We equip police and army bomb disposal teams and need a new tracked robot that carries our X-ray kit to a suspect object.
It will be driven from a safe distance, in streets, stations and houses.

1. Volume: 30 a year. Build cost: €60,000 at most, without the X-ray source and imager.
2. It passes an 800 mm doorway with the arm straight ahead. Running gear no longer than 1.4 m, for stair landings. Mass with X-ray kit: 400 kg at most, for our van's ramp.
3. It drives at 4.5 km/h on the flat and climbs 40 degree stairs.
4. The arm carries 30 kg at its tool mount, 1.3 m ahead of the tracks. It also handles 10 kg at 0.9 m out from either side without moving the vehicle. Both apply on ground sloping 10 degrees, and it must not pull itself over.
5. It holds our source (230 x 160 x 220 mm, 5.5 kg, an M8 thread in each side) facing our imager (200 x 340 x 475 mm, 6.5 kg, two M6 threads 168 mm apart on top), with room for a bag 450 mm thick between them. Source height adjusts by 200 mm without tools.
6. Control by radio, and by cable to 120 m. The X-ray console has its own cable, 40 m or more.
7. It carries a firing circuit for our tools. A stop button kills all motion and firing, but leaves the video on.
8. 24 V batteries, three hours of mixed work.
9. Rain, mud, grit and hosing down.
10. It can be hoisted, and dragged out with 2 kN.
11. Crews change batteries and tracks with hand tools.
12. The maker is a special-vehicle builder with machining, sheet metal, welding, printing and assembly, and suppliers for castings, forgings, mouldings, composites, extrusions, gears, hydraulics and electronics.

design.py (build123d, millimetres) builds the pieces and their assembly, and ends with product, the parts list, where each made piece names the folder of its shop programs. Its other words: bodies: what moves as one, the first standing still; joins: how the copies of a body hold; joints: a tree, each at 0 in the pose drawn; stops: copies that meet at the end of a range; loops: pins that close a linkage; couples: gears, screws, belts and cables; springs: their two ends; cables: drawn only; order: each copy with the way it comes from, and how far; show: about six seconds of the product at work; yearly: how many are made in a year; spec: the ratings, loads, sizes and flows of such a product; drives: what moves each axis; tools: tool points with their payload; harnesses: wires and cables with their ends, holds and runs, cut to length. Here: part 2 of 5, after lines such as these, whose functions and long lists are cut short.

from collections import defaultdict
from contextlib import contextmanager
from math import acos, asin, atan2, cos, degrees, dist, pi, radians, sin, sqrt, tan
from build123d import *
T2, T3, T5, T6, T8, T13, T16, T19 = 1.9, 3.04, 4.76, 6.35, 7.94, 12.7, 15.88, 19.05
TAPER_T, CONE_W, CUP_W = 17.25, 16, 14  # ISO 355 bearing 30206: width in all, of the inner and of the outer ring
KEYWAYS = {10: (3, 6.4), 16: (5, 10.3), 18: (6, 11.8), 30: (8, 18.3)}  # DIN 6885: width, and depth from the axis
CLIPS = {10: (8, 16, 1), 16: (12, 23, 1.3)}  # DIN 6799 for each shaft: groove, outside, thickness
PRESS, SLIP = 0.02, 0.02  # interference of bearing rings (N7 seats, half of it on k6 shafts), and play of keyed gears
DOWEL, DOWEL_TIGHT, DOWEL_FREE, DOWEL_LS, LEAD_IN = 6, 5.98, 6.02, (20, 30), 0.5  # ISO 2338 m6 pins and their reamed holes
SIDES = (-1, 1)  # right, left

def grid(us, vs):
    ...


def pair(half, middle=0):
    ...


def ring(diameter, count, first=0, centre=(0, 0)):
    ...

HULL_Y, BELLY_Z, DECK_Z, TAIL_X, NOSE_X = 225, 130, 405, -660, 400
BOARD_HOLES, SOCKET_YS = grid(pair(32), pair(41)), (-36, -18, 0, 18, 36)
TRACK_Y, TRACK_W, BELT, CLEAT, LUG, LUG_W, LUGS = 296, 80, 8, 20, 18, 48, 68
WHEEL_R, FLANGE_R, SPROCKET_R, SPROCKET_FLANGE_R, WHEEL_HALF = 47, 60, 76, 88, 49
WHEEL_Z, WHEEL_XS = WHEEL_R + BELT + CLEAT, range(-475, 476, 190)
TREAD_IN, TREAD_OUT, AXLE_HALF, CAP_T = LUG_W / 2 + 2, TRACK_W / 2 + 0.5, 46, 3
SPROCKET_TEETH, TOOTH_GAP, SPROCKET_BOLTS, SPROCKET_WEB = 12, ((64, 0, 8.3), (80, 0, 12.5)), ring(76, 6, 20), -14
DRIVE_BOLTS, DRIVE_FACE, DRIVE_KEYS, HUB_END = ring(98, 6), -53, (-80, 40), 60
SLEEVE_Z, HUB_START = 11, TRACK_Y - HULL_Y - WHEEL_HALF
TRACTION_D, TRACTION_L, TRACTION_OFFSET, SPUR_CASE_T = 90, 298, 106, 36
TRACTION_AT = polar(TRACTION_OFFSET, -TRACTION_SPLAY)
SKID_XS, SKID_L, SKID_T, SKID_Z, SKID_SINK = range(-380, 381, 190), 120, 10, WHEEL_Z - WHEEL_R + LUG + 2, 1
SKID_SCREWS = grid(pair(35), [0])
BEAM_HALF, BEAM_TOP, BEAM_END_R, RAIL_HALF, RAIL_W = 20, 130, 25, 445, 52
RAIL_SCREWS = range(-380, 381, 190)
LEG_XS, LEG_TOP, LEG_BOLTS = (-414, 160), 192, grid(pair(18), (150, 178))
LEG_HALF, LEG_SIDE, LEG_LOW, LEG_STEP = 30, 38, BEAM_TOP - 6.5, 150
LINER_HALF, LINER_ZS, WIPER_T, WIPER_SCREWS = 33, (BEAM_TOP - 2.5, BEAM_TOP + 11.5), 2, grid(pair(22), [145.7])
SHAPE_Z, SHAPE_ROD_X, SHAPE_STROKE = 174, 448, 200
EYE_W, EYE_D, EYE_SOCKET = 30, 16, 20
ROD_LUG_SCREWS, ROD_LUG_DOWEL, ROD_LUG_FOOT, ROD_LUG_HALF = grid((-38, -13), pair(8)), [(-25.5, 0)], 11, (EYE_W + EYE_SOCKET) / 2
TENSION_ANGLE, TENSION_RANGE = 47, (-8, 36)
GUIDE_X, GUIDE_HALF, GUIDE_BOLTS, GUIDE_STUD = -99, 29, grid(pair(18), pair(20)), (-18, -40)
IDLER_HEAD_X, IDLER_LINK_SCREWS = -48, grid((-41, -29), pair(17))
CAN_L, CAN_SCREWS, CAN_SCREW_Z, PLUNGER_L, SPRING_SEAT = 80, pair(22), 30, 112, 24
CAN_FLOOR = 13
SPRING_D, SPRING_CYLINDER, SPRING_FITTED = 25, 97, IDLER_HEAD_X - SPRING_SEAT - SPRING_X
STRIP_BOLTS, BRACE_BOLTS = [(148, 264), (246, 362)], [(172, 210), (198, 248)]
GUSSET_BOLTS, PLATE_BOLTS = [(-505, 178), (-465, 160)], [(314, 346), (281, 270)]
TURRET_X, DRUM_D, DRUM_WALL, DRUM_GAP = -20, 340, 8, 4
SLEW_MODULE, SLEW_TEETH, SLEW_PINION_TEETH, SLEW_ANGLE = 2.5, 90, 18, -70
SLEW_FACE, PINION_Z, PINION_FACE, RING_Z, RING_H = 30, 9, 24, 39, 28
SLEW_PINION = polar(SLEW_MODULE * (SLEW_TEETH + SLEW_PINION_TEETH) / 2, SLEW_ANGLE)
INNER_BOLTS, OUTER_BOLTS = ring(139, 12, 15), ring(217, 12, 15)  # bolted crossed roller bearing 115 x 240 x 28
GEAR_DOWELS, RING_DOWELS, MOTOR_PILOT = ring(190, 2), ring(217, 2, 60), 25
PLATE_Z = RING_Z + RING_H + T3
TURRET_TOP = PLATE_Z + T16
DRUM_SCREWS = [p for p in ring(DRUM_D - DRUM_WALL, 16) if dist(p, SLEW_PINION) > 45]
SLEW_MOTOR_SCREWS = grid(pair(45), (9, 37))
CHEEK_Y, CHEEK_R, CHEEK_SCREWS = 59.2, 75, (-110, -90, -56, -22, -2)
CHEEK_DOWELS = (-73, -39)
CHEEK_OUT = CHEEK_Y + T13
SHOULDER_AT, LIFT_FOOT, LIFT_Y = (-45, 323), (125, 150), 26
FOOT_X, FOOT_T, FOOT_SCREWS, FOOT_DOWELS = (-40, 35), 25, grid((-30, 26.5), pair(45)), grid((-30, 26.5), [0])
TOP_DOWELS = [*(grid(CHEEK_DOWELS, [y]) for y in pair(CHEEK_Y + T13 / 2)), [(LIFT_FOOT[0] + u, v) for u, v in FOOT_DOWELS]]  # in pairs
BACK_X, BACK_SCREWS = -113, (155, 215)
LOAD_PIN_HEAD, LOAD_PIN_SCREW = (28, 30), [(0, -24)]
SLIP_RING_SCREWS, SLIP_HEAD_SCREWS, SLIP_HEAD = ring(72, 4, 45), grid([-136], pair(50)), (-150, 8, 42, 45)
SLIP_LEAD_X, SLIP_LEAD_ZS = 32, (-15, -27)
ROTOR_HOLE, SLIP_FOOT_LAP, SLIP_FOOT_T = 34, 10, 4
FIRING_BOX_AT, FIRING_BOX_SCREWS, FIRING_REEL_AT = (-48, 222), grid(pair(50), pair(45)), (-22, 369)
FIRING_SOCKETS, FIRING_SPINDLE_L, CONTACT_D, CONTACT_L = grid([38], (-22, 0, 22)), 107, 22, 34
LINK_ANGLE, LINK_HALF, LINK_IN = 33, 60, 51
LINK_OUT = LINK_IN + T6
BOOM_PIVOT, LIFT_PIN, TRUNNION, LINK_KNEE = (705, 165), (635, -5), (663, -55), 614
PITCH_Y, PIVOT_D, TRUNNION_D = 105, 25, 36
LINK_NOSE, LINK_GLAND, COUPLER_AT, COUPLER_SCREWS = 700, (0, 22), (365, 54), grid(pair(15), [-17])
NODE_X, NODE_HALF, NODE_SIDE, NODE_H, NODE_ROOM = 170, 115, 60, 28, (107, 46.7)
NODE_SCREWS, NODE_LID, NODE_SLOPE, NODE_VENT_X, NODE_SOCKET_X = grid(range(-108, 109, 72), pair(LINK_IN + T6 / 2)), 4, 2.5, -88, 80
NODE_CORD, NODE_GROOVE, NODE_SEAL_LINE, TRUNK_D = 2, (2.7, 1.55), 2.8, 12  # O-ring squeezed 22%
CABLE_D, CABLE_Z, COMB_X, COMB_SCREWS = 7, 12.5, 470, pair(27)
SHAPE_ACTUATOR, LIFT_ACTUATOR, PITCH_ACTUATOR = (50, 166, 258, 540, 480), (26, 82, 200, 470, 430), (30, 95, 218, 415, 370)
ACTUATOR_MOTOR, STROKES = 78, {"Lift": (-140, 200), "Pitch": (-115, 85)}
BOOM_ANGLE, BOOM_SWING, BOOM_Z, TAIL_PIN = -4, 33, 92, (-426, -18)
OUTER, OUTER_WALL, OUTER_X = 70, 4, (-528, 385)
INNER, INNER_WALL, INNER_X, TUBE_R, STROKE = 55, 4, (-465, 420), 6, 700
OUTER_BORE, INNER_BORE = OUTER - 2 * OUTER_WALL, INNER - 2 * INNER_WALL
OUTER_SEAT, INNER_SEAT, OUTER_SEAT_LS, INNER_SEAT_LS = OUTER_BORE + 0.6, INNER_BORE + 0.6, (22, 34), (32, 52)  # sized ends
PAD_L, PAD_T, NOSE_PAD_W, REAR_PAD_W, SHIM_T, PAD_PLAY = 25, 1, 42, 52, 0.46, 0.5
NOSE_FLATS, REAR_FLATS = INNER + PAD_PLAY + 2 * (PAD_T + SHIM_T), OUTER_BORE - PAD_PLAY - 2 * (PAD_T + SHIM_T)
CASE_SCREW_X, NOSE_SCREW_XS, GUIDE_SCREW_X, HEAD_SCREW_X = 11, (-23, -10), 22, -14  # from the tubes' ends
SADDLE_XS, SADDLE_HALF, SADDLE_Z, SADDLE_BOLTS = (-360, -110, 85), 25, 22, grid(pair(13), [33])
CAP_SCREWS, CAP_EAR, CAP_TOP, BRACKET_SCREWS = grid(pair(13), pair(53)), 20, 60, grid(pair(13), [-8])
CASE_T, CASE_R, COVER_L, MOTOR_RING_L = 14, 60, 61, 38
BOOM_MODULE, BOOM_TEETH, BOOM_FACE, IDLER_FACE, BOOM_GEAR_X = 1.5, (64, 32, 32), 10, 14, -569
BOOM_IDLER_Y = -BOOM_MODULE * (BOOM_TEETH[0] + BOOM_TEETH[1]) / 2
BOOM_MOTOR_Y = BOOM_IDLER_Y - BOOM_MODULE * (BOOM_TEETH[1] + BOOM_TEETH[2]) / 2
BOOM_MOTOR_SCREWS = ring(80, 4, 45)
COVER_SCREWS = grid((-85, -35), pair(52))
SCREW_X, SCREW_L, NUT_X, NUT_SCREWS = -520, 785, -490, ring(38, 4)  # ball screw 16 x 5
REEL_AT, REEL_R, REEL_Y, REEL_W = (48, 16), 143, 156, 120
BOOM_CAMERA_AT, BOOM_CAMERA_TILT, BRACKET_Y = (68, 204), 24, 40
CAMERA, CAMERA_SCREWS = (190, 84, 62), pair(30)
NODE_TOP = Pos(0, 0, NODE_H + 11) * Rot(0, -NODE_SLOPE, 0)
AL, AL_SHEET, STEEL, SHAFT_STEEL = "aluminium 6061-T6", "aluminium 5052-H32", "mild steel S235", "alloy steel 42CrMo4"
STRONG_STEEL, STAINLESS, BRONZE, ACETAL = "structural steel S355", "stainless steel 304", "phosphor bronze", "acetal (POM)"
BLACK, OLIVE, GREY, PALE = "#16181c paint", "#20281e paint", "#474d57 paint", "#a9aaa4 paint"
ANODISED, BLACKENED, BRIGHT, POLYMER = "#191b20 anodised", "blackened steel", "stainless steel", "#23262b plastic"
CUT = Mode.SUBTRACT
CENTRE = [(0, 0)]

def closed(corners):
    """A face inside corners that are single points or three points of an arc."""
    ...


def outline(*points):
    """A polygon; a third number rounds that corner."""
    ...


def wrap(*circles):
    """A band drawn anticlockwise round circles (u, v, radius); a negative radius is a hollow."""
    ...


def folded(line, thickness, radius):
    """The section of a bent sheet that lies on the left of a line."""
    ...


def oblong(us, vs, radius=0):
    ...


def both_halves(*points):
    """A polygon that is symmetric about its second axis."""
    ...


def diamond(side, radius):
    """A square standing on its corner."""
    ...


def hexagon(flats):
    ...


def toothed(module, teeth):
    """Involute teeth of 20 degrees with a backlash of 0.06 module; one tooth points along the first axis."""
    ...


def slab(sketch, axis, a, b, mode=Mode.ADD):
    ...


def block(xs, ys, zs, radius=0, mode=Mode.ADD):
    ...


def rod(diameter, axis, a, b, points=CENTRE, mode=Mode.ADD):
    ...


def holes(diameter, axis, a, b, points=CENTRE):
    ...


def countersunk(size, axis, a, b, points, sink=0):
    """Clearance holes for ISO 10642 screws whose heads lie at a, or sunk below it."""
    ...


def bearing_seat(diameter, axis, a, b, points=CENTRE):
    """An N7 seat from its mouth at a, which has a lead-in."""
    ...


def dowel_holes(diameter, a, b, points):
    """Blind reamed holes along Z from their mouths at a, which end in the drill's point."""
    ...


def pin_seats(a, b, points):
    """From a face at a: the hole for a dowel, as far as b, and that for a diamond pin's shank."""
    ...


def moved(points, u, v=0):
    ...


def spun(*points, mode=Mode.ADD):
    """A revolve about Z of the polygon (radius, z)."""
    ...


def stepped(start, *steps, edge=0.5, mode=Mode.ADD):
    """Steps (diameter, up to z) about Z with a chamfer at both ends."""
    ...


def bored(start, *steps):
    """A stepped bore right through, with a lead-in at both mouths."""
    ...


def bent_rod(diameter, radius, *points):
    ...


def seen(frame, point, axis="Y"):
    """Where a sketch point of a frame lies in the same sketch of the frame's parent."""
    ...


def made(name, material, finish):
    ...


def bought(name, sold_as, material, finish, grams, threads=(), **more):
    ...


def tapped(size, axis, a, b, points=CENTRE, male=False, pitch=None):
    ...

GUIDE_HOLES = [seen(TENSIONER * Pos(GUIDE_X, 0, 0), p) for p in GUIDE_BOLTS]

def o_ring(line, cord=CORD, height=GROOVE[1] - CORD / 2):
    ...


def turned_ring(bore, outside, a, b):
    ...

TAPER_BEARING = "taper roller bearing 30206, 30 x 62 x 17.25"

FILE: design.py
@bought("Bearing 30206 inner", TAPER_BEARING, "bearing steel", "ground steel", 154)
def make_bearing_cone():  # with its cage and rollers
    front = TAPER_T - CONE_W
    with BuildPart() as cone:
        spun((22.2, 2.2), (23.1, 2.2), (25.9, 15.3), (25, 15.3))
        with PolarLocations(23, 16), Locations(Pos(0, 0, 8.8) * Rot(0, 12, 0)):
            Cone(3.57, 3.93, 10.9)
        spun((15, front), (19.2, front), (19.2, 3.3), (18.3, 3.3), (20.2, 14.2), (22.8, 14.2), (22.8, TAPER_T), (15, TAPER_T, 1))
    return cone.part


@made("Seal sleeve", "stainless steel 303", BRIGHT)
def make_seal_sleeve():  # pressed on the plain shaft inboard of the keyway; the seal runs on it
    return turned_ring(30 - PRESS, 39.9, SLEEVE_Z, HUB_START)


@made("Sprocket hub", AL, ANODISED)
def make_sprocket_hub():
    middle = TRACK_Y - HULL_Y
    with BuildPart() as hub:
        stepped(HUB_START, (2 * SPROCKET_FLANGE_R, middle - TREAD_OUT), (2 * SPROCKET_R, middle - TREAD_IN), (51.95, HUB_END))
        bored(HUB_START, (30.02, HUB_END))
        block((0, KEYWAYS[30][1]), pair(KEYWAYS[30][0] / 2), (HUB_START, HUB_END), mode=CUT)
        holes(8, "Z", middle - WHEEL_HALF, middle - TREAD_IN, SPROCKET_BOLTS)
    return hub.part


@made("Sprocket", AL, ANODISED)
def make_sprocket():
    with BuildPart() as sprocket:
        stepped(-TREAD_IN, (2 * SPROCKET_R, TREAD_OUT), (2 * SPROCKET_FLANGE_R, WHEEL_HALF), edge=1)
        bored(-TREAD_IN, (52, SPROCKET_WEB), (100, TREAD_IN + 4), (114, WHEEL_HALF))
        slab(Sketch(PolarLocations(0, SPROCKET_TEETH) * wrap(*TOOTH_GAP).face()), "Z", *pair(TREAD_IN), CUT)
        holes(9, "Z", -TREAD_IN, SPROCKET_WEB, SPROCKET_BOLTS)
    return sprocket.part


TRACTION = ("two-speed brushless offset gear motor 24 V 750 W, planetary and spur stages, low 56:1 (54 rpm, 120 N m), high 18:1 (167 rpm, 40 N m), "
            "solenoid shift, spring brake, encoder, sealed hollow output")


@bought("Traction motor", TRACTION, "steel", GREY, 12000, tapped(8, "Z", 0, -22, DRIVE_BOLTS))
def make_traction_motor():  # a flat spur case of 2.9:1, and across the hull from it the shifting gear (118 long), motor (125), brake and encoder (55)
    with BuildPart() as motor:
        stepped(-58, (116, 0), edge=2)
        slab(wrap((0, 0, 34), (*TRACTION_AT, 34)), "Z", -SPUR_CASE_T, -2)
        for diameter, length in ((TRACTION_D, 118), (TRACTION_D - 2, 243), (TRACTION_D - 6, TRACTION_L)):
            rod(diameter, "Z", -SPUR_CASE_T - length, -SPUR_CASE_T, [TRACTION_AT])
        holes(56, "Z", -7, 0)
        holes(45.1, "Z", -52.1, 0)
        holes(52.1, "Z", -52.1, -41.9)
        holes(8, "Z", -22, 0, DRIVE_BOLTS)
    return motor.part


@bought("Traction output", TRACTION, "steel", "steel", 500)
def make_traction_output():
    with BuildPart() as sleeve:
        stepped(-52, (52, -42), (45, -7))
        holes(24, "Z", -48, -7)
        block((0, 15.3), pair(4), (-48, -7), mode=CUT)
    return sleeve.part


def wheel_seats(points):
    """Seats for a bearing 6004 in each face."""
    holes(36, "Y", *pair(BEAM_HALF), points)
    for side in SIDES:
        bearing_seat(42, "Y", side * BEAM_HALF, side * (BEAM_HALF - 12), points)


@made("Wheel beam", AL, ANODISED)
def make_wheel_beam():
    with BuildPart() as beam:
        ends = [(x, WHEEL_Z, BEAM_END_R) for x in (WHEEL_XS[0], WHEEL_XS[-1])]
        slab(wrap(*ends, (RAIL_HALF, BEAM_TOP, 0), (-RAIL_HALF, BEAM_TOP, 0)), "Y", *pair(BEAM_HALF))
        wheel_seats(grid(WHEEL_XS, [WHEEL_Z]))
        holes(8, "Z", BEAM_TOP, BEAM_TOP - 22, grid(RAIL_SCREWS, [0]))
        holes(8, "Z", BEAM_TOP, BEAM_TOP - 22, moved(ROD_LUG_SCREWS, SHAPE_ROD_X))
        dowel_holes(DOWEL_TIGHT, BEAM_TOP, BEAM_TOP - 14, moved(ROD_LUG_DOWEL, SHAPE_ROD_X))
        for x in SKID_XS:
            slab(oblong(pair(SKID_L / 2 + 9, x), (SKID_Z - 20, SKID_Z + SKID_T), 9), "Y", *pair(BEAM_HALF), CUT)
            holes(6, "Z", SKID_Z, SKID_Z + SKID_T + 16, moved(SKID_SCREWS, x))
    return beam.part


@made("Skid", "HDPE", POLYMER)
def make_skid():
    with BuildPart() as skid:
        slab(both_halves((SKID_L / 2 - SKID_T, 0), (SKID_L / 2, SKID_T)), "Y", *pair(BEAM_HALF))
        countersunk(6, "Z", 0, SKID_T, SKID_SCREWS, SKID_SINK)
    return skid.part


@made("Slide rail", STAINLESS, "#55585c steel")
def make_slide_rail():  # runs dry in the legs' liners
    with BuildPart() as rail:
        block(pair(RAIL_HALF), pair(RAIL_W / 2), (0, T8), 3)
        countersunk(8, "Z", T8, 0, grid(RAIL_SCREWS, [0]))
        holes(9, "Z", 0, T8, moved(ROD_LUG_SCREWS, SHAPE_ROD_X))
        holes(DOWEL_FREE, "Z", 0, T8, moved(ROD_LUG_DOWEL, SHAPE_ROD_X))
    return rail.part


def eye_socket(axis, face, inward, points=CENTRE):
    """The shoulder of an eye screw sits in the socket, so that its thread isn't bent."""
    holes(EYE_D, axis, face, face + inward * EYE_SOCKET, points)
    holes(12, axis, face, face + inward * (EYE_SOCKET + 24), points)


@made("Slide leg", AL, ANODISED)
def make_slide_leg():
    middle = TRACK_Y - HULL_Y
    eye, (inner, outer) = middle - EYE_W / 2, pair(LEG_SIDE, middle)
    with BuildPart() as leg:
        slab(outline((0, 139), (inner, 139, 4.2), (inner, LEG_LOW), (outer, LEG_LOW), (outer, LEG_STEP, 3), (eye, LEG_STEP, 4.2), (eye, LEG_TOP), (0, LEG_TOP)), "X", *pair(LEG_HALF))
        slab(oblong(pair(LINER_HALF, middle), LINER_ZS, 4.2), "X", *pair(LEG_HALF), CUT)
        block(pair(LEG_HALF), pair(BEAM_HALF + 1.5, middle), (LEG_LOW, BEAM_TOP), mode=CUT)
        holes(8, "Y", 0, 22, LEG_BOLTS)
        eye_socket("Y", eye, -1, [(0, SHAPE_Z)])
        for side in SIDES:
            holes(4, "X", side * LEG_HALF, side * (LEG_HALF - 11), moved(WIPER_SCREWS, middle))
    return leg.part


@made("Slide liner", ACETAL, POLYMER)
def make_slide_liner():  # the slide's wearing part: it comes out along the rail once a wiper is off
    with BuildPart() as liner:
        slab(oblong(pair(LINER_HALF - 0.05), (LINER_ZS[0] + 0.1, LINER_ZS[1]), 4.5), "X", *pair(LEG_HALF))
        slab(wrap(*[(y, BEAM_TOP + T8 / 2, T8 / 2 + 0.25) for y in pair(RAIL_W / 2)]), "X", *pair(LEG_HALF), CUT)
        block(pair(LEG_HALF), pair(BEAM_HALF + 0.2), (LEG_LOW, BEAM_TOP + 1), mode=CUT)
    return liner.part


def rail_collar(a, b, gap):
    with BuildPart() as collar:
        slab(oblong(pair(LEG_SIDE), (LEG_LOW, LEG_STEP), 3), "X", a, b)
        block((a, b), pair(RAIL_W / 2 + gap), (BEAM_TOP - gap, BEAM_TOP + T8 + gap), mode=CUT)
        block((a, b), pair(BEAM_HALF + gap), (LEG_LOW, BEAM_TOP), mode=CUT)
        holes(4.5, "X", a, b, WIPER_SCREWS)
    return collar.part


@made("Slide wiper", "rubber NBR", "black rubber")
def make_slide_wiper():  # sweeps grit off the rail
    return rail_collar(0, WIPER_T, 0)


@made("Wiper plate", AL_SHEET, ANODISED)
def make_wiper_plate():  # backs the wiper and keeps the liner in
    return rail_collar(WIPER_T, WIPER_T + T2, 1)


@made("Leg gusset", AL, "#55585c anodised")
def make_leg_gusset():  # backs the rear leg against the actuator's push
    front = LEG_XS[0] - LEG_HALF
    with BuildPart() as gusset:
        slab(outline((-512, 145, 6), (front, 145), (front, LEG_TOP), (-532, LEG_TOP, 6)), "Y", *pair(T13 / 2))
        holes(9, "Y", -T13, T13, GUSSET_BOLTS)
    return gusset.part


@made("Rod lug", AL, ANODISED)
def make_rod_lug():  # a clevis on the beam's middle line
    foot = BEAM_TOP + T8 - SHAPE_Z
    with BuildPart() as lug:
        block((-46, 17), pair(ROD_LUG_HALF), (foot, foot + ROD_LUG_FOOT))
        block((-24, 17), pair(ROD_LUG_HALF), (foot, 16))
        block((-24, 17), pair(EYE_W / 2 + 0.1), (foot + ROD_LUG_FOOT, 16), mode=CUT)
        holes(EYE_D, "Y", *pair(ROD_LUG_HALF))
        holes(9, "Z", foot, foot + ROD_LUG_FOOT, ROD_LUG_SCREWS)
        holes(DOWEL_FREE, "Z", foot, foot + ROD_LUG_FOOT, ROD_LUG_DOWEL)
    return lug.part


@made("Wheel disc", ACETAL, POLYMER)
def make_wheel_disc():
    with BuildPart() as disc:
        spun((0, BEAM_HALF), (13, BEAM_HALF), (13, TREAD_IN), (WHEEL_R - 1, TREAD_IN), (WHEEL_R, TREAD_IN + 1), (WHEEL_R, TREAD_OUT),
             (FLANGE_R, TREAD_OUT), (FLANGE_R, WHEEL_HALF - 2), (FLANGE_R - 2, WHEEL_HALF), (0, WHEEL_HALF))
        bored(BEAM_HALF, (19.92, AXLE_HALF), (32, WHEEL_HALF))
        holes(11, "Z", WHEEL_HALF - 0.5, WHEEL_HALF, ring(66, 8, 22.5))
    return disc.part


def headed_pin(diameter, half, head, size):
    """A pin that is drawn up by a cap and one screw."""
    with BuildPart() as pin:
        stepped(-half - CAP_T, (head, -half), (diameter, half))
        holes(size, "Z", half, half - 2.75 * size)
    return pin.part


def pin_cap(diameter, hole):
    with BuildPart() as cap:
        stepped(0, (diameter, CAP_T))
        holes(hole, "Z", 0, CAP_T)
    return cap.part


@made("Axle", "stainless steel 303", BRIGHT)
def make_axle():  # the outer disc slips on its end, and comes off with the cap for a change of track
    end = 19.88 / 2
    with BuildPart() as axle:
        add(make_head_axle())
        spun((11, BEAM_HALF - 10), (end, BEAM_HALF + 1), (end, AXLE_HALF), (11, AXLE_HALF), mode=CUT)
    return axle.part


@made("Head axle", "stainless steel 303", BRIGHT)
def make_head_axle():
    return headed_pin(20 + PRESS / 2, AXLE_HALF, 28, 8)


@made("Axle cap", "stainless steel 303", BRIGHT)
def make_axle_cap():
    return pin_cap(28, 8.5)


@made("Pivot cap", "stainless steel 303", BRIGHT)
def make_pivot_cap():
    return pin_cap(38, 10.5)


@made("Tensioner plate", AL, "#77766c paint")
def make_tensioner_plate():
    with BuildPart() as plate:
        slab(outline((135, LEG_TOP + 2, 3), (285, LEG_TOP + 2, 3), (384, 295, 3), (350, 345, 6), (377, 389, 3), (324, 389, 3), (306, 371, 3), (272, 371, 3), (284, 389, 3), (250, 389, 3), (122, 261, 3)), "Y", *pair(T13 / 2))
        holes(9, "Y", -T13, T13, GUIDE_HOLES + STRIP_BOLTS + BRACE_BOLTS + PLATE_BOLTS)
    return plate.part


@made("Plate strip", AL, "#77766c paint")
def make_plate_strip():
    half = dist(*STRIP_BOLTS) / 2
    with BuildPart() as strip:
        slab(oblong(pair(half + 18), pair(14), 3), "Y", *pair(T13 / 2))
        holes(9, "Y", -T13, T13, grid(pair(half), [0]))
    return strip.part


@made("Leg brace", AL, ANODISED)
def make_leg_brace():
    with BuildPart() as brace:
        slab(outline((135, LEG_TOP), (190, LEG_TOP), (216, 222, 8), (212, 266, 8), (190, 266, 8)), "Y", *pair(T13 / 2))
        holes(9, "Y", -T13, T13, BRACE_BOLTS)
    return brace.part


@made("Tensioner guide", AL, "#77766c anodised")
def make_tensioner_guide():
    foot, face = HULL_Y + T13 - TRACK_Y, BEAM_HALF - 0.2
    studs = grid(pair(GUIDE_STUD[0]), [GUIDE_STUD[1]])
    with BuildPart() as guide:
        slab(outline((foot, -30), (-4, -30, 9), (-4, GUIDE_STUD[1] - 10), (face, GUIDE_STUD[1] - 10), (face, 30, 4), (foot, 30)), "X", *pair(GUIDE_HALF))
        holes(30, "X", *pair(GUIDE_HALF))
        holes(8, "Y", foot, foot + 20, GUIDE_BOLTS)
        holes(8, "Y", foot, face, studs)  # right through the lug and its root fillet
        holes(10.2, "Y", 15, face, studs)
        for side in SIDES:
            holes(5, "X", side * GUIDE_HALF, side * (GUIDE_HALF - 14), grid([0], CAN_SCREWS))
    return guide.part


@made("Spring can", AL, ANODISED)
def make_spring_can():
    with BuildPart() as can:
        stepped(0, (58, CAN_L), edge=1.5)
        holes(31, "Z", 0, CAN_L - CAN_FLOOR)
        holes(9.5, "Z", CAN_SCREW_Z, CAN_L, grid([0], CAN_SCREWS))
        holes(5.5, "Z", 0, CAN_SCREW_Z, grid([0], CAN_SCREWS))
    return can.part


@made("Plunger", "stainless steel 303", BRIGHT)
def make_plunger():
    with BuildPart() as plunger:
        stepped(0, (29.92, PLUNGER_L))
        for diameter, floor in ((11, 0), (17, 12), (SPRING_D + 0.5, SPRING_SEAT)):
            holes(diameter, "Z", floor, PLUNGER_L)
    return plunger.part


@bought("Tension spring", "nitrogen gas spring 25 x 160, stroke 63, 3000 N extended, 4900 N shut", "steel", "steel", 260)
def make_tension_spring():  # 3890 N as it stands, 3280 N at least over the beam's stroke; the track keeps 2100 N against the drive's 1690
    with BuildPart() as spring:
        stepped(0, (15, SPRING_FITTED - SPRING_CYLINDER), (SPRING_D, SPRING_FITTED))
    return spring.part


@made("Idler head", AL, ANODISED)
def make_idler_head():
    with BuildPart() as head:
        slab(wrap((0, 0, 27), (IDLER_HEAD_X, 24, 0), (IDLER_HEAD_X, -24, 0)), "Y", *pair(BEAM_HALF))
        wheel_seats(CENTRE)
        holes(10, "X", IDLER_HEAD_X, IDLER_HEAD_X + 23)
        holes(5, "Y", *pair(BEAM_HALF), IDLER_LINK_SCREWS)
    return head.part


@made("Idler link", STRONG_STEEL, BLACK)
def make_idler_link():
    x, z = GUIDE_X + GUIDE_STUD[0], GUIDE_STUD[1]
    with BuildPart() as link:
        slab(outline((-21, 24, 4), (-49, 24, 4), (-49, -22, 6), (-120, -28, 20), (-186, -28, 6), (-158, -76, 8), (-21, -35, 10)), "Y", *pair(T3 / 2))
        slab(wrap((x - TENSION_RANGE[1] + 0.2, z, 5.2), (x - TENSION_RANGE[0] - 0.2, z, 5.2)), "Y", -T3, T3, CUT)
        slab(wrap((-78, z, 4.5), (-58, z + 7, 4.5)), "Y", -T3, T3, CUT)  # an M8 screw through here into the guide holds the idler back for a change of track
        holes(5.5, "Y", -T3, T3, IDLER_LINK_SCREWS)
    return link.part


def actuator_case(sizes, eye="Y"):
    """An electric cylinder along X from its rear eye, with its motor on the side of Z."""
    start, end, motor_end, tube_end, _ = sizes
    motor = [(0, ACTUATOR_MOTOR)]
    with BuildPart() as case:
        slab(oblong(pair(31), (-24, 36), 6), "X", start, end)
        slab(outline((-30, 36), (30, 36), (30, ACTUATOR_MOTOR + 34, 22), (-30, ACTUATOR_MOTOR + 34, 22)), "X", start, end - 4)
        slab(wrap((0, 0, 16), (start + 1, -16, 0), (start + 1, 16, 0)), eye, *pair(EYE_W / 2 - 0.1))
        block((start, end), pair(32), pair(1.5, 36))  # seam of the gear case's halves
        rod(58, "X", end - 4, motor_end - 12, motor)
        rod(7, "X", motor_end, motor_end + 2, grid(pair(21), [ACTUATOR_MOTOR]))
        rod(61, "X", motor_end - 12, motor_end, motor)
        rod(44, "X", end, tube_end)
        rod(47, "X", tube_end - 14, tube_end - 2)
        holes(28.1, "X", 50, tube_end)
        holes(EYE_D + 0.04, eye, *pair(EYE_W))
    return case.part


def actuator_rod(sizes):
    with BuildPart() as ram:
        rod(28, "X", -sizes[-1], 0)
        rod(32, "Y", *pair(EYE_W / 2 - 0.1))
        holes(EYE_D + 0.04, "Y", *pair(EYE_W))
    return ram.part


SHAPER = "electric linear actuator 24 V, 6000 N, 15 mm/s, stroke 200, brake, hand crank that frees the brake, loop-powered 4-20 mA position transmitter, end switches"


@bought("Shape actuator", SHAPER, "aluminium", BLACK, 5200)
def make_shape_actuator():
    return actuator_case(SHAPE_ACTUATOR)


@bought("Shape rod", SHAPER, "stainless steel", "chrome", 1300)
def make_shape_rod():
    return actuator_rod(SHAPE_ACTUATOR)

# ---------------------------------------------------------------- Turret

def tooth_lead(module, teeth, face, inward):
    """Chamfers the tips at one face, so that the teeth find their gaps."""
    pitch, depth = module * teeth / 2, 1.5 * module
    spun((pitch, face), (pitch + depth, face), (pitch + depth, face + inward * depth), mode=CUT)


def keyed_gear(module, teeth, face, bore, lead=False):
    with BuildPart() as gear:
        slab(toothed(module, teeth), "Z", 0, face)
        if lead:
            tooth_lead(module, teeth, 0, 1)
        bored(0, (bore, face))
        block((0, KEYWAYS[bore][1]), pair(KEYWAYS[bore][0] / 2), (0, face), mode=CUT)
    return gear.part


def clip_groove(bore, at=0):
    """The start and the first two steps of a shaft that has an E-clip against a face."""
    groove, _, thickness = CLIPS[bore]
    return at - 3, (bore - 0.1, at - thickness - 0.05), (groove, at)


def keyed_shaft(bore, face, end, shoulder=4):
    """A motor's shaft with its key, from the gear's outer face inward."""
    stepped(*(clip_groove(bore) if bore in CLIPS else [0]), (bore - SLIP, face), (bore + shoulder, end))
    block((0, KEYWAYS[bore][1] - 0.2), pair(KEYWAYS[bore][0] / 2), (1, face))


@made("Slew gear", "steel C45", BLACKENED)
def make_slew_gear():
    with BuildPart() as gear:
        slab(toothed(SLEW_MODULE, SLEW_TEETH), "Z", 0, SLEW_FACE)
        tooth_lead(SLEW_MODULE, SLEW_TEETH, SLEW_FACE, -1)
        stepped(1, (172, RING_Z), (114.96, RING_Z + 4))
        bored(0, (100, RING_Z + 4))
        holes(9, "Z", 0, RING_Z, INNER_BOLTS)
        dowel_holes(DOWEL_FREE, 0, 14, GEAR_DOWELS)
    return gear.part


@made("Slew pinion", SHAFT_STEEL, BLACKENED)
def make_slew_pinion():
    return keyed_gear(SLEW_MODULE, SLEW_PINION_TEETH, PINION_FACE, 18, lead=True)


SLEW_RING = "bolted crossed roller bearing 115 x 240 x 28, static 135 kN, two dowel holes"


@bought("Slew inner ring", SLEW_RING, "bearing steel", "ground steel", 2829, tapped(8, "Z", 0, RING_H, INNER_BOLTS))
def make_slew_inner_ring():
    with BuildPart() as race:
        spun((57.5, 0), (88.75, 0), (88.75, 6), (96.75, 14), (88.75, 22), (88.75, RING_H), (57.5, RING_H))
        holes(8, "Z", 0, RING_H, INNER_BOLTS)
    return race.part


@bought("Slew outer ring", SLEW_RING, "bearing steel", "ground steel", 3971)
def make_slew_outer_ring():
    with BuildPart() as race:
        spun((89, 0), (120, 0), (120, RING_H), (89, RING_H), (89, 22), (97, 14), (89, 6))
        holes(9, "Z", 0, RING_H, OUTER_BOLTS)
        holes(14, "Z", 0, 8.6, OUTER_BOLTS)
        holes(DOWEL_FREE, "Z", RING_H - 12, RING_H, RING_DOWELS)
    return race.part


@made("Slew spacer", AL, "aluminium")
def make_slew_spacer():
    with BuildPart() as spacer:
        rod(240, "Z", 0, T3)
        holes(186, "Z", 0, T3)
        holes(9, "Z", 0, T3, OUTER_BOLTS)
        holes(6.6, "Z", 0, T3, RING_DOWELS)
    return spacer.part


@made("Turret plate", AL, ANODISED)
def make_turret_plate():
    with BuildPart() as plate:
        rod(DRUM_D + 4, "Z", 0, T16)
        holes(ROTOR_HOLE, "Z", 0, T16)
        holes(MOTOR_PILOT, "Z", 0, T16, [SLEW_PINION])
        holes(8, "Z", 0, T16, OUTER_BOLTS)
        holes(10, "Z", 0, T16, moved(FOOT_SCREWS, LIFT_FOOT[0]))
        pin_seats(0, 11, RING_DOWELS)
        for points in TOP_DOWELS:
            pin_seats(T16, T16 - 11, points)
        holes(6, "Z", 0, T16, SLIP_HEAD_SCREWS + [(SLEW_PINION[0] + u, SLEW_PINION[1] + v) for u, v in SLEW_MOTOR_SCREWS])
        holes(4.5, "Z", 0, T16, DRUM_SCREWS)
        countersunk(8, "Z", 0, T16, grid(CHEEK_SCREWS, pair(CHEEK_Y + T13 / 2)))
    return plate.part


@made("Turret drum", AL, ANODISED)
def make_turret_drum():
    with BuildPart() as drum:
        rod(DRUM_D, "Z", DRUM_GAP, PLATE_Z)
        holes(DRUM_D - 2 * DRUM_WALL, "Z", DRUM_GAP, PLATE_Z)
        holes(4, "Z", PLATE_Z, PLATE_Z - 13, DRUM_SCREWS)
    return drum.part


@bought("Turret seal", "face seal ring 326 x 338 x 5, self-adhesive", "rubber NBR", "black rubber", 25)
def make_turret_seal():
    with BuildPart() as seal:
        spun((DRUM_D / 2 - 7, DRUM_GAP), (DRUM_D / 2 - 2, -1), (DRUM_D / 2 - 1, -1), (DRUM_D / 2 - 1, DRUM_GAP))
    return seal.part


@made("Turret cheek", AL, ANODISED)
def make_turret_cheek():
    with BuildPart() as cheek:
        rear, front = pair(CHEEK_R, SHOULDER_AT[0])
        slab(wrap((rear, TURRET_TOP, 0), (8, TURRET_TOP, 0), (28, 160, -20), (front - 20, 205, 20), (*SHOULDER_AT, CHEEK_R)), "Y", *pair(T13 / 2))
        holes(PIVOT_D, "Y", -T13, T13, [SHOULDER_AT])
        holes(8, "Y", -T13, T13, [FIRING_REEL_AT])
        holes(6.6, "Y", -T13, T13, grid([BACK_X], BACK_SCREWS))
        holes(5, "Y", -T13, T13, [(FIRING_BOX_AT[0] + u, FIRING_BOX_AT[1] + v) for u, v in FIRING_BOX_SCREWS])
        holes(8, "Z", TURRET_TOP, TURRET_TOP + 24, grid(CHEEK_SCREWS, [0]))
        dowel_holes(DOWEL_FREE, TURRET_TOP, TURRET_TOP + 12, grid(CHEEK_DOWELS, [0]))
    return cheek.part


@made("Turret back", AL, ANODISED)
def make_turret_back():
    with BuildPart() as back:
        slab(oblong(pair(CHEEK_Y), (BACK_SCREWS[0] - 20, BACK_SCREWS[1] + 20)), "X", *pair(T13 / 2))
        for side in SIDES:
            holes(6, "Y", side * CHEEK_Y, side * (CHEEK_Y - 17), grid([0], BACK_SCREWS))
    return back.part


@made("Actuator foot", AL, ANODISED)
def make_actuator_foot():
    base = TURRET_TOP - LIFT_FOOT[1]
    with BuildPart() as foot:
        block(FOOT_X, pair(LINK_OUT), (base, base + FOOT_T))
        block(pair(18), pair(LINK_OUT), (base, 17))
        for y in pair(LIFT_Y):
            block(pair(30), pair(EYE_W / 2 + 0.1, y), (base + FOOT_T, 17), mode=CUT)
        holes(EYE_D, "Y", *pair(LINK_OUT))
        holes(5, "Y", LIFT_Y, LINK_OUT, LOAD_PIN_SCREW)
        holes(11, "Z", base, base + FOOT_T, FOOT_SCREWS)
        holes(DOWEL_FREE, "Z", base, base + FOOT_T, FOOT_DOWELS)
    return foot.part


@made("Pivot pin", SHAFT_STEEL, "zinc steel")
def make_pivot_pin():
    return headed_pin(PIVOT_D - 0.04, CHEEK_OUT, 38, 10)


@made("Eye pin", SHAFT_STEEL, "zinc steel")
def make_eye_pin():
    return headed_pin(EYE_D - 0.04, LINK_OUT, 24, 8)


@bought("Load pin", "two-axis load pin 16 x 115, 20 kN, 0.5%, with keeper plate and amplifier 12 V, CAN", "stainless steel", BRIGHT, 300, tapped(8, "Z", LINK_OUT, LINK_OUT - 22))
def make_load_pin():  # carries both lift cylinders; 10 kg at the tool point, as it stands, add 500 N
    diameter, length = LOAD_PIN_HEAD
    with BuildPart() as pin:
        stepped(-LINK_OUT - length, (diameter, -LINK_OUT), (EYE_D - 0.04, LINK_OUT))
        slab(wrap((0, 0, 12), (*LOAD_PIN_SCREW[0], 7)), "Z", -LINK_OUT - CAP_T, -LINK_OUT)
        holes(5.5, "Z", -LINK_OUT - CAP_T, -LINK_OUT, LOAD_PIN_SCREW)
        holes(8, "Z", LINK_OUT, LINK_OUT - 22)
    return pin.part


SLEWER = "worm gear motor 24 V 150 W, 300:1, 10 rpm, 65 N m, spring brake, loop-powered multi-turn 4-20 mA position transmitter"


@bought("Slew motor", SLEWER, "aluminium", BLACK, 3900)
def make_slew_motor():
    with BuildPart() as motor:
        slab(wrap((-36, 0, 0), (36, 0, 0), (0, 36, 36)), "Y", -32, 48)
        rod(64, "Y", -35, -32, [(0, 36)])
        rod(62, "Y", 48, 165, [(0, 36)])
        block(pair(52), (1, 45), (0, 8), 5)
        rod(MOTOR_PILOT - SLIP, "Z", PINION_Z + PINION_FACE + 1 - TURRET_TOP, 0)
        holes(20.1, "Z", -TURRET_TOP, 20)
        holes(6.6, "Z", 0, 8, SLEW_MOTOR_SCREWS)
    return motor.part


@bought("Slew motor shaft", SLEWER, "steel", "steel", 300, tapped(8, "Z", 0, 20))
def make_slew_motor_shaft():
    with BuildPart() as shaft:
        keyed_shaft(18, PINION_FACE, TURRET_TOP - PINION_Z + 19.9, shoulder=2)
        holes(8, "Z", 0, 20)
    return shaft.part


SLIP_RING = "slip ring, 2 ways 30 A, 6 ways 10 A and 24 screened signal ways 2 A, with socket head"


@bought("Slip ring stator", SLIP_RING, "aluminium", "aluminium", 450)
def make_slip_ring_stator():
    with BuildPart() as stator:
        stepped(-34, (56, -4), (84, 0), (56, 70))
        block((0, SLIP_LEAD_X), pair(20), (-34, -4))
        holes(30.1, "Z", 0, 70)
        holes(5.5, "Z", -4, 0, SLIP_RING_SCREWS)
    return stator.part


@bought("Slip ring rotor", SLIP_RING, "aluminium", "aluminium", 200)
def make_slip_ring_rotor():
    with BuildPart() as rotor:
        rod(30, "Z", 0.1, T13 + TURRET_TOP)
        block(pair(6), pair(12), (T13 + TURRET_TOP, T13 + TURRET_TOP + 15))
    return rotor.part


@bought("Socket head", "socket box for the slip ring: M23 for the trunk, three M12 power for motors, M12 4-pole for the firing unit, M12 5-pole for the load pin", "aluminium", BLACK, 600)
def make_socket_head():  # its foot laps the rotor's hole all round and is bedded on the plate in sealant
    rear, front, half, height = SLIP_HEAD
    with BuildPart() as head:
        slab(outline((rear, 0), (front + 4, 0), (front + 4, height), (rear + 8, height), (rear, height - 8)), "Y", *pair(half))
        block((rear + 4, rear + 24), pair(half + 15), (0, 6), 4)
        rod(ROTOR_HOLE + 2 * SLIP_FOOT_LAP, "Z", 0, SLIP_FOOT_T)
        block(pair(6), pair(12), (0, 16), mode=CUT)
        holes(6.6, "Z", 0, 6, SLIP_HEAD_SCREWS)
    return head.part


@bought("Firing box", "sealed two-channel firing circuit unit, 24 V, CAN, with arming key", "aluminium", BLACK, 800)
def make_firing_box():
    with BuildPart() as box:
        slab(oblong(pair(57), pair(52), 6), "Y", -30, 0)
        slab(oblong((-38, 20), (-42, 24), 10), "Y", -40, -30)
        bent_rod(16, 14, (-28, -36, 12), (-28, -58, 12), (6, -58, 12), (6, -58, -38))
        rod(15, "Y", -46, -30, FIRING_SOCKETS)
        rod(6, "Y", -42, -40, [(-30, -34), (13, -34), (13, 17)])
        rod(22, "X", -69, -57, [(-16, -16)])  # arming key's lock
        holes(12, "X", -69, -65, [(-16, -16)])
        holes(5.5, "Y", -30, 0, FIRING_BOX_SCREWS)
    return box.part


@made("Firing reel spindle", AL, ANODISED)
def make_firing_reel_spindle():
    with BuildPart() as spindle:
        stepped(0, (30, 8.2), (19.9, FIRING_SPINDLE_L))
        holes(9, "Z", 0, FIRING_SPINDLE_L)
    return spindle.part


@bought("Drag washer", "felt washer 20 x 30 x 3", "felt", "grey fabric", 0.4)
def make_drag_washer():  # squeezed by 30%
    with BuildPart() as washer:
        rod(30, "Z", 0, 3)
        holes(20, "Z", 0, 3)
    return washer.part


def winding(core, outside, a, b, turns):
    """Cable wound on a core, turn beside turn."""
    step = (b - a) / turns
    crowns = [[(outside - step / 3, a + step * k), (outside, a + step * (k + 0.5)), (outside - step / 3, a + step * (k + 1))] for k in range(turns)]
    with BuildPart() as pack:
        revolve((Plane.XZ * closed([[(core, a)], *crowns, [(core, b)]])).faces(), Axis.Z)
    return pack.part


FIRING_REEL = "reel 156 mm with 50 m of braided firing cable, its inner end wired to a sealed two-way slip ring 5 A on the hub"


@bought("Firing reel", FIRING_REEL, "PA6", "#16181c plastic", 350)
def make_firing_reel():
    with BuildPart() as reel:
        stepped(0, (156, 3), (60, 79), (156, 82), (56, 86), (30, 96.6))
        rod(7, "Z", 86, 89, ring(43, 4))
        holes(20.1, "Z", 0, 97)
    return reel.part


@bought("Firing reel contact", FIRING_REEL, "aluminium", "#55585c anodised", 45)
def make_firing_reel_contact():  # the slip ring's fixed half, which the spindle's screw clamps
    with BuildPart() as contact:
        stepped(0, (28, CAP_T), (CONTACT_D, CONTACT_L - 8), (18, CONTACT_L))
        holes(8.5, "Z", 0, CAP_T)
        holes(14, "Z", CAP_T, CONTACT_L)
    return contact.part


@bought("Firing cable pack", FIRING_REEL, "PVC", "#3b3432 plastic", 900)
def make_firing_cable_pack():
    return winding(30, 72, 3, 79, 10)


# ---------------------------------------------------------------- Lower link

@made("Link side", AL, BLACK)
def make_link_side():
    with BuildPart() as side:
        slab(wrap((0, 0, LINK_HALF), (615, -LINK_HALF - 25, -25), (*TRUNNION, 26), (684, -15, 20), (*BOOM_PIVOT, 36), (LINK_KNEE - 16, LINK_HALF + 25, -25)), "Y", *pair(T6 / 2))
        holes(50.3, "Y", -T6, T6, [(0, 0), BOOM_PIVOT])
        holes(TRUNNION_D + 0.3, "Y", -T6, T6, [TRUNNION])
        holes(EYE_D, "Y", -T6, T6, [LIFT_PIN])
        holes(4, "Y", -T6, T6, [(COUPLER_AT[0] + u, COUPLER_AT[1] + v) for u, v in COUPLER_SCREWS])
        holes(3, "Z", LINK_HALF, LINK_HALF - 11, [(NODE_X + u, 0) for u, v in NODE_SCREWS if v > 0])
    return side.part


@made("Link top", AL_SHEET, BLACK)
def make_link_top():
    with BuildPart() as top:
        slab(folded([(LINK_KNEE + 42, 142), (LINK_KNEE, LINK_HALF), (10, LINK_HALF)], T5, 8), "Y", *pair(LINK_IN))
        holes(3, "Z", LINK_HALF - T5, LINK_HALF, moved(BOARD_HOLES, NODE_X))
        holes(4, "Z", LINK_HALF - T5, LINK_HALF, grid([COMB_X], COMB_SCREWS))
        slab(wrap((520, 0, 11), (590, 0, 11)), "Z", LINK_HALF - T5, LINK_HALF, CUT)  # way for the head's cable
    return top.part


@made("Link floor", AL_SHEET, BLACK)
def make_link_floor():
    with BuildPart() as web:
        block((0, 205), pair(LINK_IN), (0, T5))
    return web.part


@made("Link nose", AL_SHEET, BLACK)
def make_link_nose():
    with BuildPart() as web:
        block((LINK_NOSE - T5, LINK_NOSE), pair(LINK_IN), (-20, 120))
        holes(16, "X", LINK_NOSE - T5, LINK_NOSE, [LINK_GLAND])
    return web.part


@made("Link boss", AL, BLACK)
def make_link_boss():  # welded from inside the link, then bored
    with BuildPart() as boss:
        stepped(-LINK_OUT, (50, LINK_OUT))
        bored(-LINK_OUT, (28 - 3 * PRESS, LINK_OUT))  # flanged bushes 25 x 28
    return boss.part


def eye_bar(*steps):
    """A turned bar that carries a pitch cylinder's eye at each end."""
    half = steps[-1][1]
    with BuildPart() as bar:
        stepped(-half, *steps)
        for side in SIDES:
            eye_socket("Z", side * half, -side)
    return bar.part


@made("Trunnion bar", AL, BLACK)
def make_trunnion_bar():
    return eye_bar((TRUNNION_D, PITCH_Y - EYE_W / 2))


def node_room(offset=0):
    return oblong(pair(NODE_ROOM[0] + offset), pair(NODE_ROOM[1] + offset), 4.5 + offset)


@made("Node box", AL, "#2c3038 paint")
def make_node_box():  # the walls round the arm's board, bedded on the link in sealant; every cable enters by a gland
    with BuildPart() as box:
        block(pair(NODE_HALF), pair(NODE_SIDE), (0, NODE_H), 4)
        slab(node_room(NODE_SEAL_LINE + NODE_GROOVE[0] / 2), "Z", NODE_H - NODE_GROOVE[1], NODE_H, CUT)
        slab(node_room(NODE_SEAL_LINE - NODE_GROOVE[0] / 2), "Z", 0, NODE_H)
        slab(node_room(), "Z", 0, NODE_H, CUT)
        holes(3.4, "Z", 0, NODE_H, NODE_SCREWS)
        holes(12, "X", NODE_ROOM[0], NODE_HALF, grid(SOCKET_YS, [CABLE_Z]))  # EN 60423 threads M12 and M20 x 1.5
        holes(20, "X", -NODE_HALF, -NODE_ROOM[0], [(0, NODE_H / 2)])
        holes(12, "Y", -NODE_SIDE, -NODE_ROOM[1], [(NODE_SOCKET_X, CABLE_Z)])
    return box.part


@bought("Node seal", "O-ring 198 x 2, EPDM 50", "rubber EPDM", "black rubber", 2)
def make_node_seal():
    return o_ring(node_room(NODE_SEAL_LINE), NODE_CORD, NODE_H - NODE_GROOVE[1] + NODE_CORD / 2)


@made("Node cover", "PA12", "#2c3038 paint")
def make_node_cover():
    rear, front = (seen(NODE_TOP, (x, 0)) for x in pair(NODE_HALF + 1))
    with BuildPart() as cover:
        block(pair(NODE_HALF), pair(NODE_SIDE), (NODE_H, 50), 4)
        slab(outline(rear, front, (front[0], 50), (rear[0], 50)), "Y", *pair(NODE_SIDE), CUT)
        fillet(cover.faces().sort_by(Axis.Z)[-1].edges(), 1.5)
        slab(outline((-70, NODE_H), (104, NODE_H), *[seen(NODE_TOP, (x, -4)) for x in (104, -70)]), "Y", *pair(44), CUT)
        holes(3.4, "Z", NODE_H, 50, NODE_SCREWS)
        holes(6.2, "Z", NODE_H + NODE_LID, 50, NODE_SCREWS)
        with Locations(NODE_TOP * Pos(NODE_VENT_X, 0, 0)):
            Cylinder(8.05, 20, mode=CUT)
    return cover.part


@bought("Node vent", "membrane vent IP67 with a 16 mm spigot for bonding", "PA6", "#16181c plastic", 5)
def make_node_vent():
    with BuildPart() as vent:
        stepped(-6, (16, 0), (21, 8), edge=1)
    return vent.part


@made("Cable comb", "PA12", "black plastic")
def make_cable_comb():
    with BuildPart() as comb:
        slab(oblong(pair(LINK_IN - 3), (0, CABLE_Z + 8), 2), "X", *pair(6))
        for y in SOCKET_YS:
            slab(wrap((y, -5, CABLE_D / 2), (y, CABLE_Z, CABLE_D / 2)), "X", *pair(6), CUT)
        holes(4.5, "Z", 0, CABLE_Z + 8, grid([0], COMB_SCREWS))
    return comb.part


@bought("Line coupler", "six-pole line coupler 8 A on a mounting foot, with the coiled cable's plug", "PA6", "#16181c plastic", 60)
def make_line_coupler():
    with BuildPart() as coupler:
        for diameter, half in ((12, 45), (18, 34), (21, 9)):
            rod(diameter, "X", -half, half, [(-11, 0)])
        slab(oblong(pair(22), (-24, 6), 3), "Y", -4, 0)
        holes(4.5, "Y", -4, 0, COUPLER_SCREWS)
    return coupler.part


@bought("Panel coupler", "six-pole panel socket M16 x 1.5, 8 A, with the coiled cable's plug", "brass", BLACK, 60, tapped(16, "Z", 0, -8, male=True))
def make_panel_coupler():
    with BuildPart() as coupler:
        stepped(-8, (16, 8), (21, 20), (18, 34), (13, 42))
        slab(hexagon(19), "Z", 0, 5)
    return coupler.part


LIFTER = "electric linear actuator 24 V, 7000 N at 14 mm/s, 22 mm/s unloaded, stroke 340, brake, loop-powered 4-20 mA position transmitter, end switches"
PITCHER = "electric linear actuator 24 V, 6000 N at 10 mm/s, 17 mm/s unloaded, stroke 200, brake, loop-powered 4-20 mA position transmitter, end switches"


@bought("Lift actuator", LIFTER, "aluminium", BLACK, 4400)
def make_lift_actuator():
    return actuator_case(LIFT_ACTUATOR, eye="Z")


@bought("Lift rod", LIFTER, "stainless steel", "chrome", 1100)
def make_lift_rod():
    return actuator_rod(LIFT_ACTUATOR)


@bought("Pitch actuator", PITCHER, "aluminium", BLACK, 4100)
def make_pitch_actuator():
    return actuator_case(PITCH_ACTUATOR)


@bought("Pitch rod", PITCHER, "stainless steel", "chrome", 950)
def make_pitch_rod():
    return actuator_rod(PITCH_ACTUATOR)


# ---------------------------------------------------------------- Boom

def face_holes(diameter, xs, outside, depth):
    """Holes in all four faces of a square that stands on its corner."""
    with Locations(*[Rot(45 + 90 * k, 0, 0) * Pos(x, 0, outside / 2) for k in range(4) for x in xs]):
        Cylinder(diameter / 2, 2 * depth, mode=CUT)


@made("Cradle plate", AL, ANODISED)
def make_cradle_plate():
    with BuildPart() as plate:
        slab(wrap((*TAIL_PIN, 22), (-325, -12, 12), (-295, -12, -12), (-165, -15, -15), (-125, -18, 14), (0, 0, 36), (106, 20, 8), (106, 40, 6), (-388, 40, 6)), "Y", *pair(T13 / 2))
        holes(PIVOT_D, "Y", -T13, T13, [(0, 0), TAIL_PIN])
        holes(9, "Y", -T13, T13, [(x + u, v) for x in SADDLE_XS for u, v in SADDLE_BOLTS])
        holes(12, "Y", -T13, T13, [REEL_AT])
    return plate.part


@made("Tail bar", "aluminium 7075-T6", ANODISED)
def make_tail_bar():
    return eye_bar((PIVOT_D - 0.04, -CHEEK_Y), (38, CHEEK_Y), (PIVOT_D - 0.04, PITCH_Y - EYE_W / 2))


@made("Boom saddle", AL, ANODISED)
def make_boom_saddle():
    with BuildPart() as saddle:
        slab(oblong(pair(CHEEK_Y), (SADDLE_Z - BOOM_Z, -5)), "X", *pair(SADDLE_HALF))
        slab(diamond(OUTER, TUBE_R - 0.2), "X", *pair(SADDLE_HALF), CUT)
        holes(6, "Z", -5, -24, CAP_SCREWS)
        for side in SIDES:
            holes(8, "Y", side * CHEEK_Y, side * (CHEEK_Y - 22), [(u, v - BOOM_Z) for u, v in SADDLE_BOLTS])
    return saddle.part


@made("Boom cap", AL, ANODISED)
def make_boom_cap():
    with BuildPart() as cap:
        slab(both_halves((CHEEK_Y, 5), (CHEEK_Y, CAP_EAR), (44, CAP_EAR, 4.2), (40, 42, 20), (22, CAP_TOP, 10)), "X", *pair(SADDLE_HALF))
        slab(diamond(OUTER, TUBE_R - 0.2), "X", *pair(SADDLE_HALF), CUT)
        holes(6.6, "Z", 5, CAP_EAR, CAP_SCREWS)
        holes(5, "Z", CAP_TOP, CAP_TOP - 12, BRACKET_SCREWS)
    return cap.part


def tube_seats(ends, lengths):
    """From and to of the two ends of a drawn tube that are broached to size for the spigots."""
    return (ends[0], ends[0] + lengths[0]), (ends[1] - lengths[1], ends[1])


@made("Outer tube", AL, ANODISED)
def make_outer_tube():
    with BuildPart() as tube:
        slab(oblong(pair(OUTER / 2), pair(OUTER / 2), TUBE_R), "X", *OUTER_X)
        slab(oblong(pair(OUTER_BORE / 2), pair(OUTER_BORE / 2), TUBE_R - OUTER_WALL), "X", *OUTER_X, CUT)
        for seat in tube_seats(OUTER_X, OUTER_SEAT_LS):
            slab(oblong(pair(OUTER_SEAT / 2), pair(OUTER_SEAT / 2), TUBE_R - OUTER_WALL), "X", *seat, CUT)
        for axis in "YZ":
            holes(6.6, axis, *pair(OUTER), [(OUTER_X[0] + CASE_SCREW_X, 0)])
            holes(3, axis, *pair(OUTER), [(OUTER_X[1] + x, 0) for x in NOSE_SCREW_XS])
    return tube.part


@made("Inner tube", AL, ANODISED)
def make_inner_tube():
    with BuildPart() as tube:
        slab(oblong(pair(INNER / 2), pair(INNER / 2), TUBE_R), "X", *INNER_X)
        slab(oblong(pair(INNER_BORE / 2), pair(INNER_BORE / 2), TUBE_R - INNER_WALL), "X", *INNER_X, CUT)
        for seat in tube_seats(INNER_X, INNER_SEAT_LS):
            slab(oblong(pair(INNER_SEAT / 2), pair(INNER_SEAT / 2), TUBE_R - INNER_WALL), "X", *seat, CUT)
        for axis in "YZ":
            holes(4.5, axis, *pair(INNER), [(INNER_X[0] + GUIDE_SCREW_X, 0)])
            holes(9, axis, *pair(INNER), [(INNER_X[1] + HEAD_SCREW_X, 0)])
    return tube.part


@made("Nose guide", AL, ANODISED)
def make_nose_guide():
    with BuildPart() as guide:
        slab(diamond(OUTER_SEAT - 0.1, 4), "X", -32, 0)
        slab(diamond(OUTER + 2, TUBE_R + 1), "X", 0, 8)
        slab(diamond(INNER + 1.8, TUBE_R), "X", 0, 8, CUT)
        slab(diamond(NOSE_FLATS, TUBE_R), "X", -32, 0, CUT)
        face_holes(3.2, NOSE_SCREW_XS, OUTER_SEAT, 6)
    return guide.part


@made("Rear guide", AL, ANODISED)
def make_rear_guide():
    rear = NUT_X - INNER_X[0]
    with BuildPart() as guide:
        slab(diamond(REAR_FLATS, 3), "X", rear, 0)
        slab(diamond(INNER_SEAT - 0.1, 3), "X", 0, 30)
        holes(28.1, "X", rear, rear + 41)
        holes(18, "X", rear, 30)
        holes(5, "X", rear, rear + 19, NUT_SCREWS)
        face_holes(4, [GUIDE_SCREW_X], INNER_SEAT, 16)
    return guide.part


def pad_plate(width, thickness):
    with BuildPart() as pad:
        block((-PAD_L, 0), pair(width / 2), (0, thickness))
    return pad.part


@bought("Guide pad", "steel-backed dry bearing plate 25 x 42 x 1 (DU), friction 0.1", "steel", "#5d6660 steel", 8)
def make_guide_pad():  # bonded by its steel back
    return pad_plate(NOSE_PAD_W, PAD_T)


@bought("Rear pad", "steel-backed dry bearing plate 25 x 52 x 1 (DU), friction 0.1", "steel", "#5d6660 steel", 10)
def make_rear_pad():  # bears close to the outer tube's corners
    return pad_plate(REAR_PAD_W, PAD_T)


@made("Nose shim", STAINLESS, BRIGHT)
def make_nose_shim():  # shims are cut from 0.3 to 0.61 sheet, to leave the pads their play on the tubes as measured
    return pad_plate(NOSE_PAD_W, SHIM_T)


@made("Rear shim", STAINLESS, BRIGHT)
def make_rear_shim():
    return pad_plate(REAR_PAD_W, SHIM_T)


def case_oval(inset=0):
    return wrap((BOOM_MOTOR_Y, 0, CASE_R - inset), (0, 0, CASE_R - inset))


@made("Gear case", AL, ANODISED)
def make_gear_case():
    with BuildPart() as case:
        slab(case_oval(), "X", -CASE_T, 0)
        slab(diamond(OUTER_SEAT - 0.1, 4), "X", 0, 20)
        holes(23, "X", -CASE_T, 0)
        bearing_seat(28, "X", 20, 0)  # bearings 7001, back to back
        bearing_seat(28, "X", -CASE_T, 8 - CASE_T)
        holes(8, "X", -CASE_T, 0, [(BOOM_IDLER_Y, 0)])
        holes(18, "X", -CASE_T, 0, [(BOOM_MOTOR_Y, 0)])
        holes(6.6, "X", -CASE_T, 0, [(BOOM_MOTOR_Y + u, v) for u, v in BOOM_MOTOR_SCREWS])
        holes(4.5, "X", -CASE_T, 0, COVER_SCREWS)
        face_holes(6, [CASE_SCREW_X], OUTER_SEAT, 14)
    return case.part


@made("Gear cover", "PA12", BLACK)
def make_gear_cover():
    with BuildPart() as cover:
        slab(case_oval(), "X", -COVER_L, 0)
        fillet(cover.faces().sort_by(Axis.X)[0].edges(), 5)
        slab(case_oval() - case_oval(0.8), "X", 6 - COVER_L, 7 - COVER_L, CUT)  # seam of the end plate
        rod(9, "Z", -CASE_R - 5, 0, grid([-30], (-95, -35)))  # drains
        holes(2, "Z", -CASE_R - 5, 0, grid([-30], (-95, -35)))
        slab(case_oval(3), "X", 4 - COVER_L, 0, CUT)
        rod(12, "X", 4 - COVER_L, 0, COVER_SCREWS)
        holes(5, "X", -10, 0, COVER_SCREWS)
    return cover.part


@made("Motor ring", AL, "aluminium")
def make_motor_ring():
    with BuildPart() as collar:
        stepped(0, (106, MOTOR_RING_L))
        bored(0, (60, MOTOR_RING_L))
        holes(6.6, "Z", 0, MOTOR_RING_L, BOOM_MOTOR_SCREWS)
    return collar.part


EXTENDER = "planetary gear motor 24 V 150 W, 3:1, 960 rpm, 1.3 N m, spring brake, loop-powered multi-turn 4-20 mA position transmitter"


@bought("Boom motor", EXTENDER, "aluminium", BLACK, 3200, tapped(6, "Z", 0, 12, BOOM_MOTOR_SCREWS))
def make_boom_motor():
    with BuildPart() as motor:
        stepped(-3, (59.9, 0), (98, 18), (104, 205), edge=2)
        holes(14.1, "Z", -3, 20)
        holes(6, "Z", 0, 12, BOOM_MOTOR_SCREWS)
        with Locations(*[Pos(0, 0, z) * Rot(0, 0, angle) * Pos(51, 0, 0) for z in (30, 192) for angle in (135, 225)]):
            Sphere(4)
    return motor.part


@bought("Boom motor shaft", EXTENDER, "steel", "steel", 120)
def make_boom_motor_shaft():
    with BuildPart() as shaft:
        keyed_shaft(10, BOOM_FACE, OUTER_X[0] + MOTOR_RING_L + 19.9 - BOOM_GEAR_X)
    return shaft.part


@made("Screw gear", "steel C45", BLACKENED)
def make_screw_gear():
    return keyed_gear(BOOM_MODULE, BOOM_TEETH[0], BOOM_FACE, 10)


@made("Idler gear", BRONZE, "bronze")
def make_idler_gear():
    with BuildPart() as gear:
        slab(toothed(BOOM_MODULE, BOOM_TEETH[1]), "Z", 0, IDLER_FACE)
        stepped(1, (20, 29.8))
        bored(0, (10.03, 29.8))
    return gear.part


@made("Motor gear", "steel C45", BLACKENED)
def make_motor_gear():
    return keyed_gear(BOOM_MODULE, BOOM_TEETH[2], BOOM_FACE, 10)


BALL_SCREW = f"ball screw and nut 16 x 5, thread {SCREW_L} long, 13.5 kN"

@bought("Ball screw", BALL_SCREW, "bearing steel", "bright steel", 1200, tapped(16, "Z", 0, SCREW_L, male=True, pitch=5)
        + tapped(12, "Z", -36, -22, male=True, pitch=1) + tapped(10, "Z", SCREW_L + 11, SCREW_L + 26, male=True))
def make_ball_screw():
    end = BOOM_GEAR_X - SCREW_X
    with BuildPart() as screw:
        stepped(*clip_groove(10, end), (10 - SLIP, end + BOOM_FACE), (12, 0), (16, SCREW_L), (10, SCREW_L + 26))
        block((0, 5.8), pair(KEYWAYS[10][0] / 2), (end, end + BOOM_FACE))
    return screw.part


@bought("Ball nut", BALL_SCREW, "bearing steel", "grey steel", 220, tapped(16, "Z", -10, 40, pitch=5))
def make_ball_nut():
    with BuildPart() as nut:
        stepped(-10, (48, 0), (28, 40))
        holes(16, "Z", -10, 40)
        holes(5.5, "Z", -10, 0, NUT_SCREWS)
    return nut.part


@made("Screw spacer", "steel C45", BLACKENED)
def make_screw_spacer():  # matched to the case's web, so that the nut clamps the inner rings and not the balls
    return turned_ring(12.1, 17, 8 - CASE_T, 0)


@made("Screw steady", ACETAL, "white plastic")
def make_screw_steady():
    with BuildPart() as steady:
        stepped(0, (INNER_BORE - 0.6, 11), edge=1.5)
        bored(0, (10.03, 11))
    return steady.part


@made("Camera bracket", STRONG_STEEL, BLACK)
def make_camera_bracket():
    camera = Pos(BOOM_CAMERA_AT[0] - SADDLE_XS[2], 0, BOOM_CAMERA_AT[1] - BOOM_Z - CAP_TOP) * Rot(0, BOOM_CAMERA_TILT, 0)
    screws = [seen(camera, (x, 0)) for x in CAMERA_SCREWS]
    with BuildPart() as bracket:
        slab(folded([(-18, 0), (BRACKET_Y, 0), (BRACKET_Y, 18)], T3, 4), "X", *pair(SADDLE_HALF))
        slab(wrap((-SADDLE_HALF, 18, 0), (SADDLE_HALF, 18, 0), (*screws[1], 16), (*screws[0], 14)), "Y", BRACKET_Y - T3, BRACKET_Y)
        holes(5.5, "Z", 0, T3, BRACKET_SCREWS)
        holes(6.6, "Y", BRACKET_Y - T3, BRACKET_Y, screws)
    return bracket.part


CABLE_REEL = "cable reel 286 mm on a stud frame, with drag brake, 50 m of X-ray control line and a slip ring to two hub sockets"
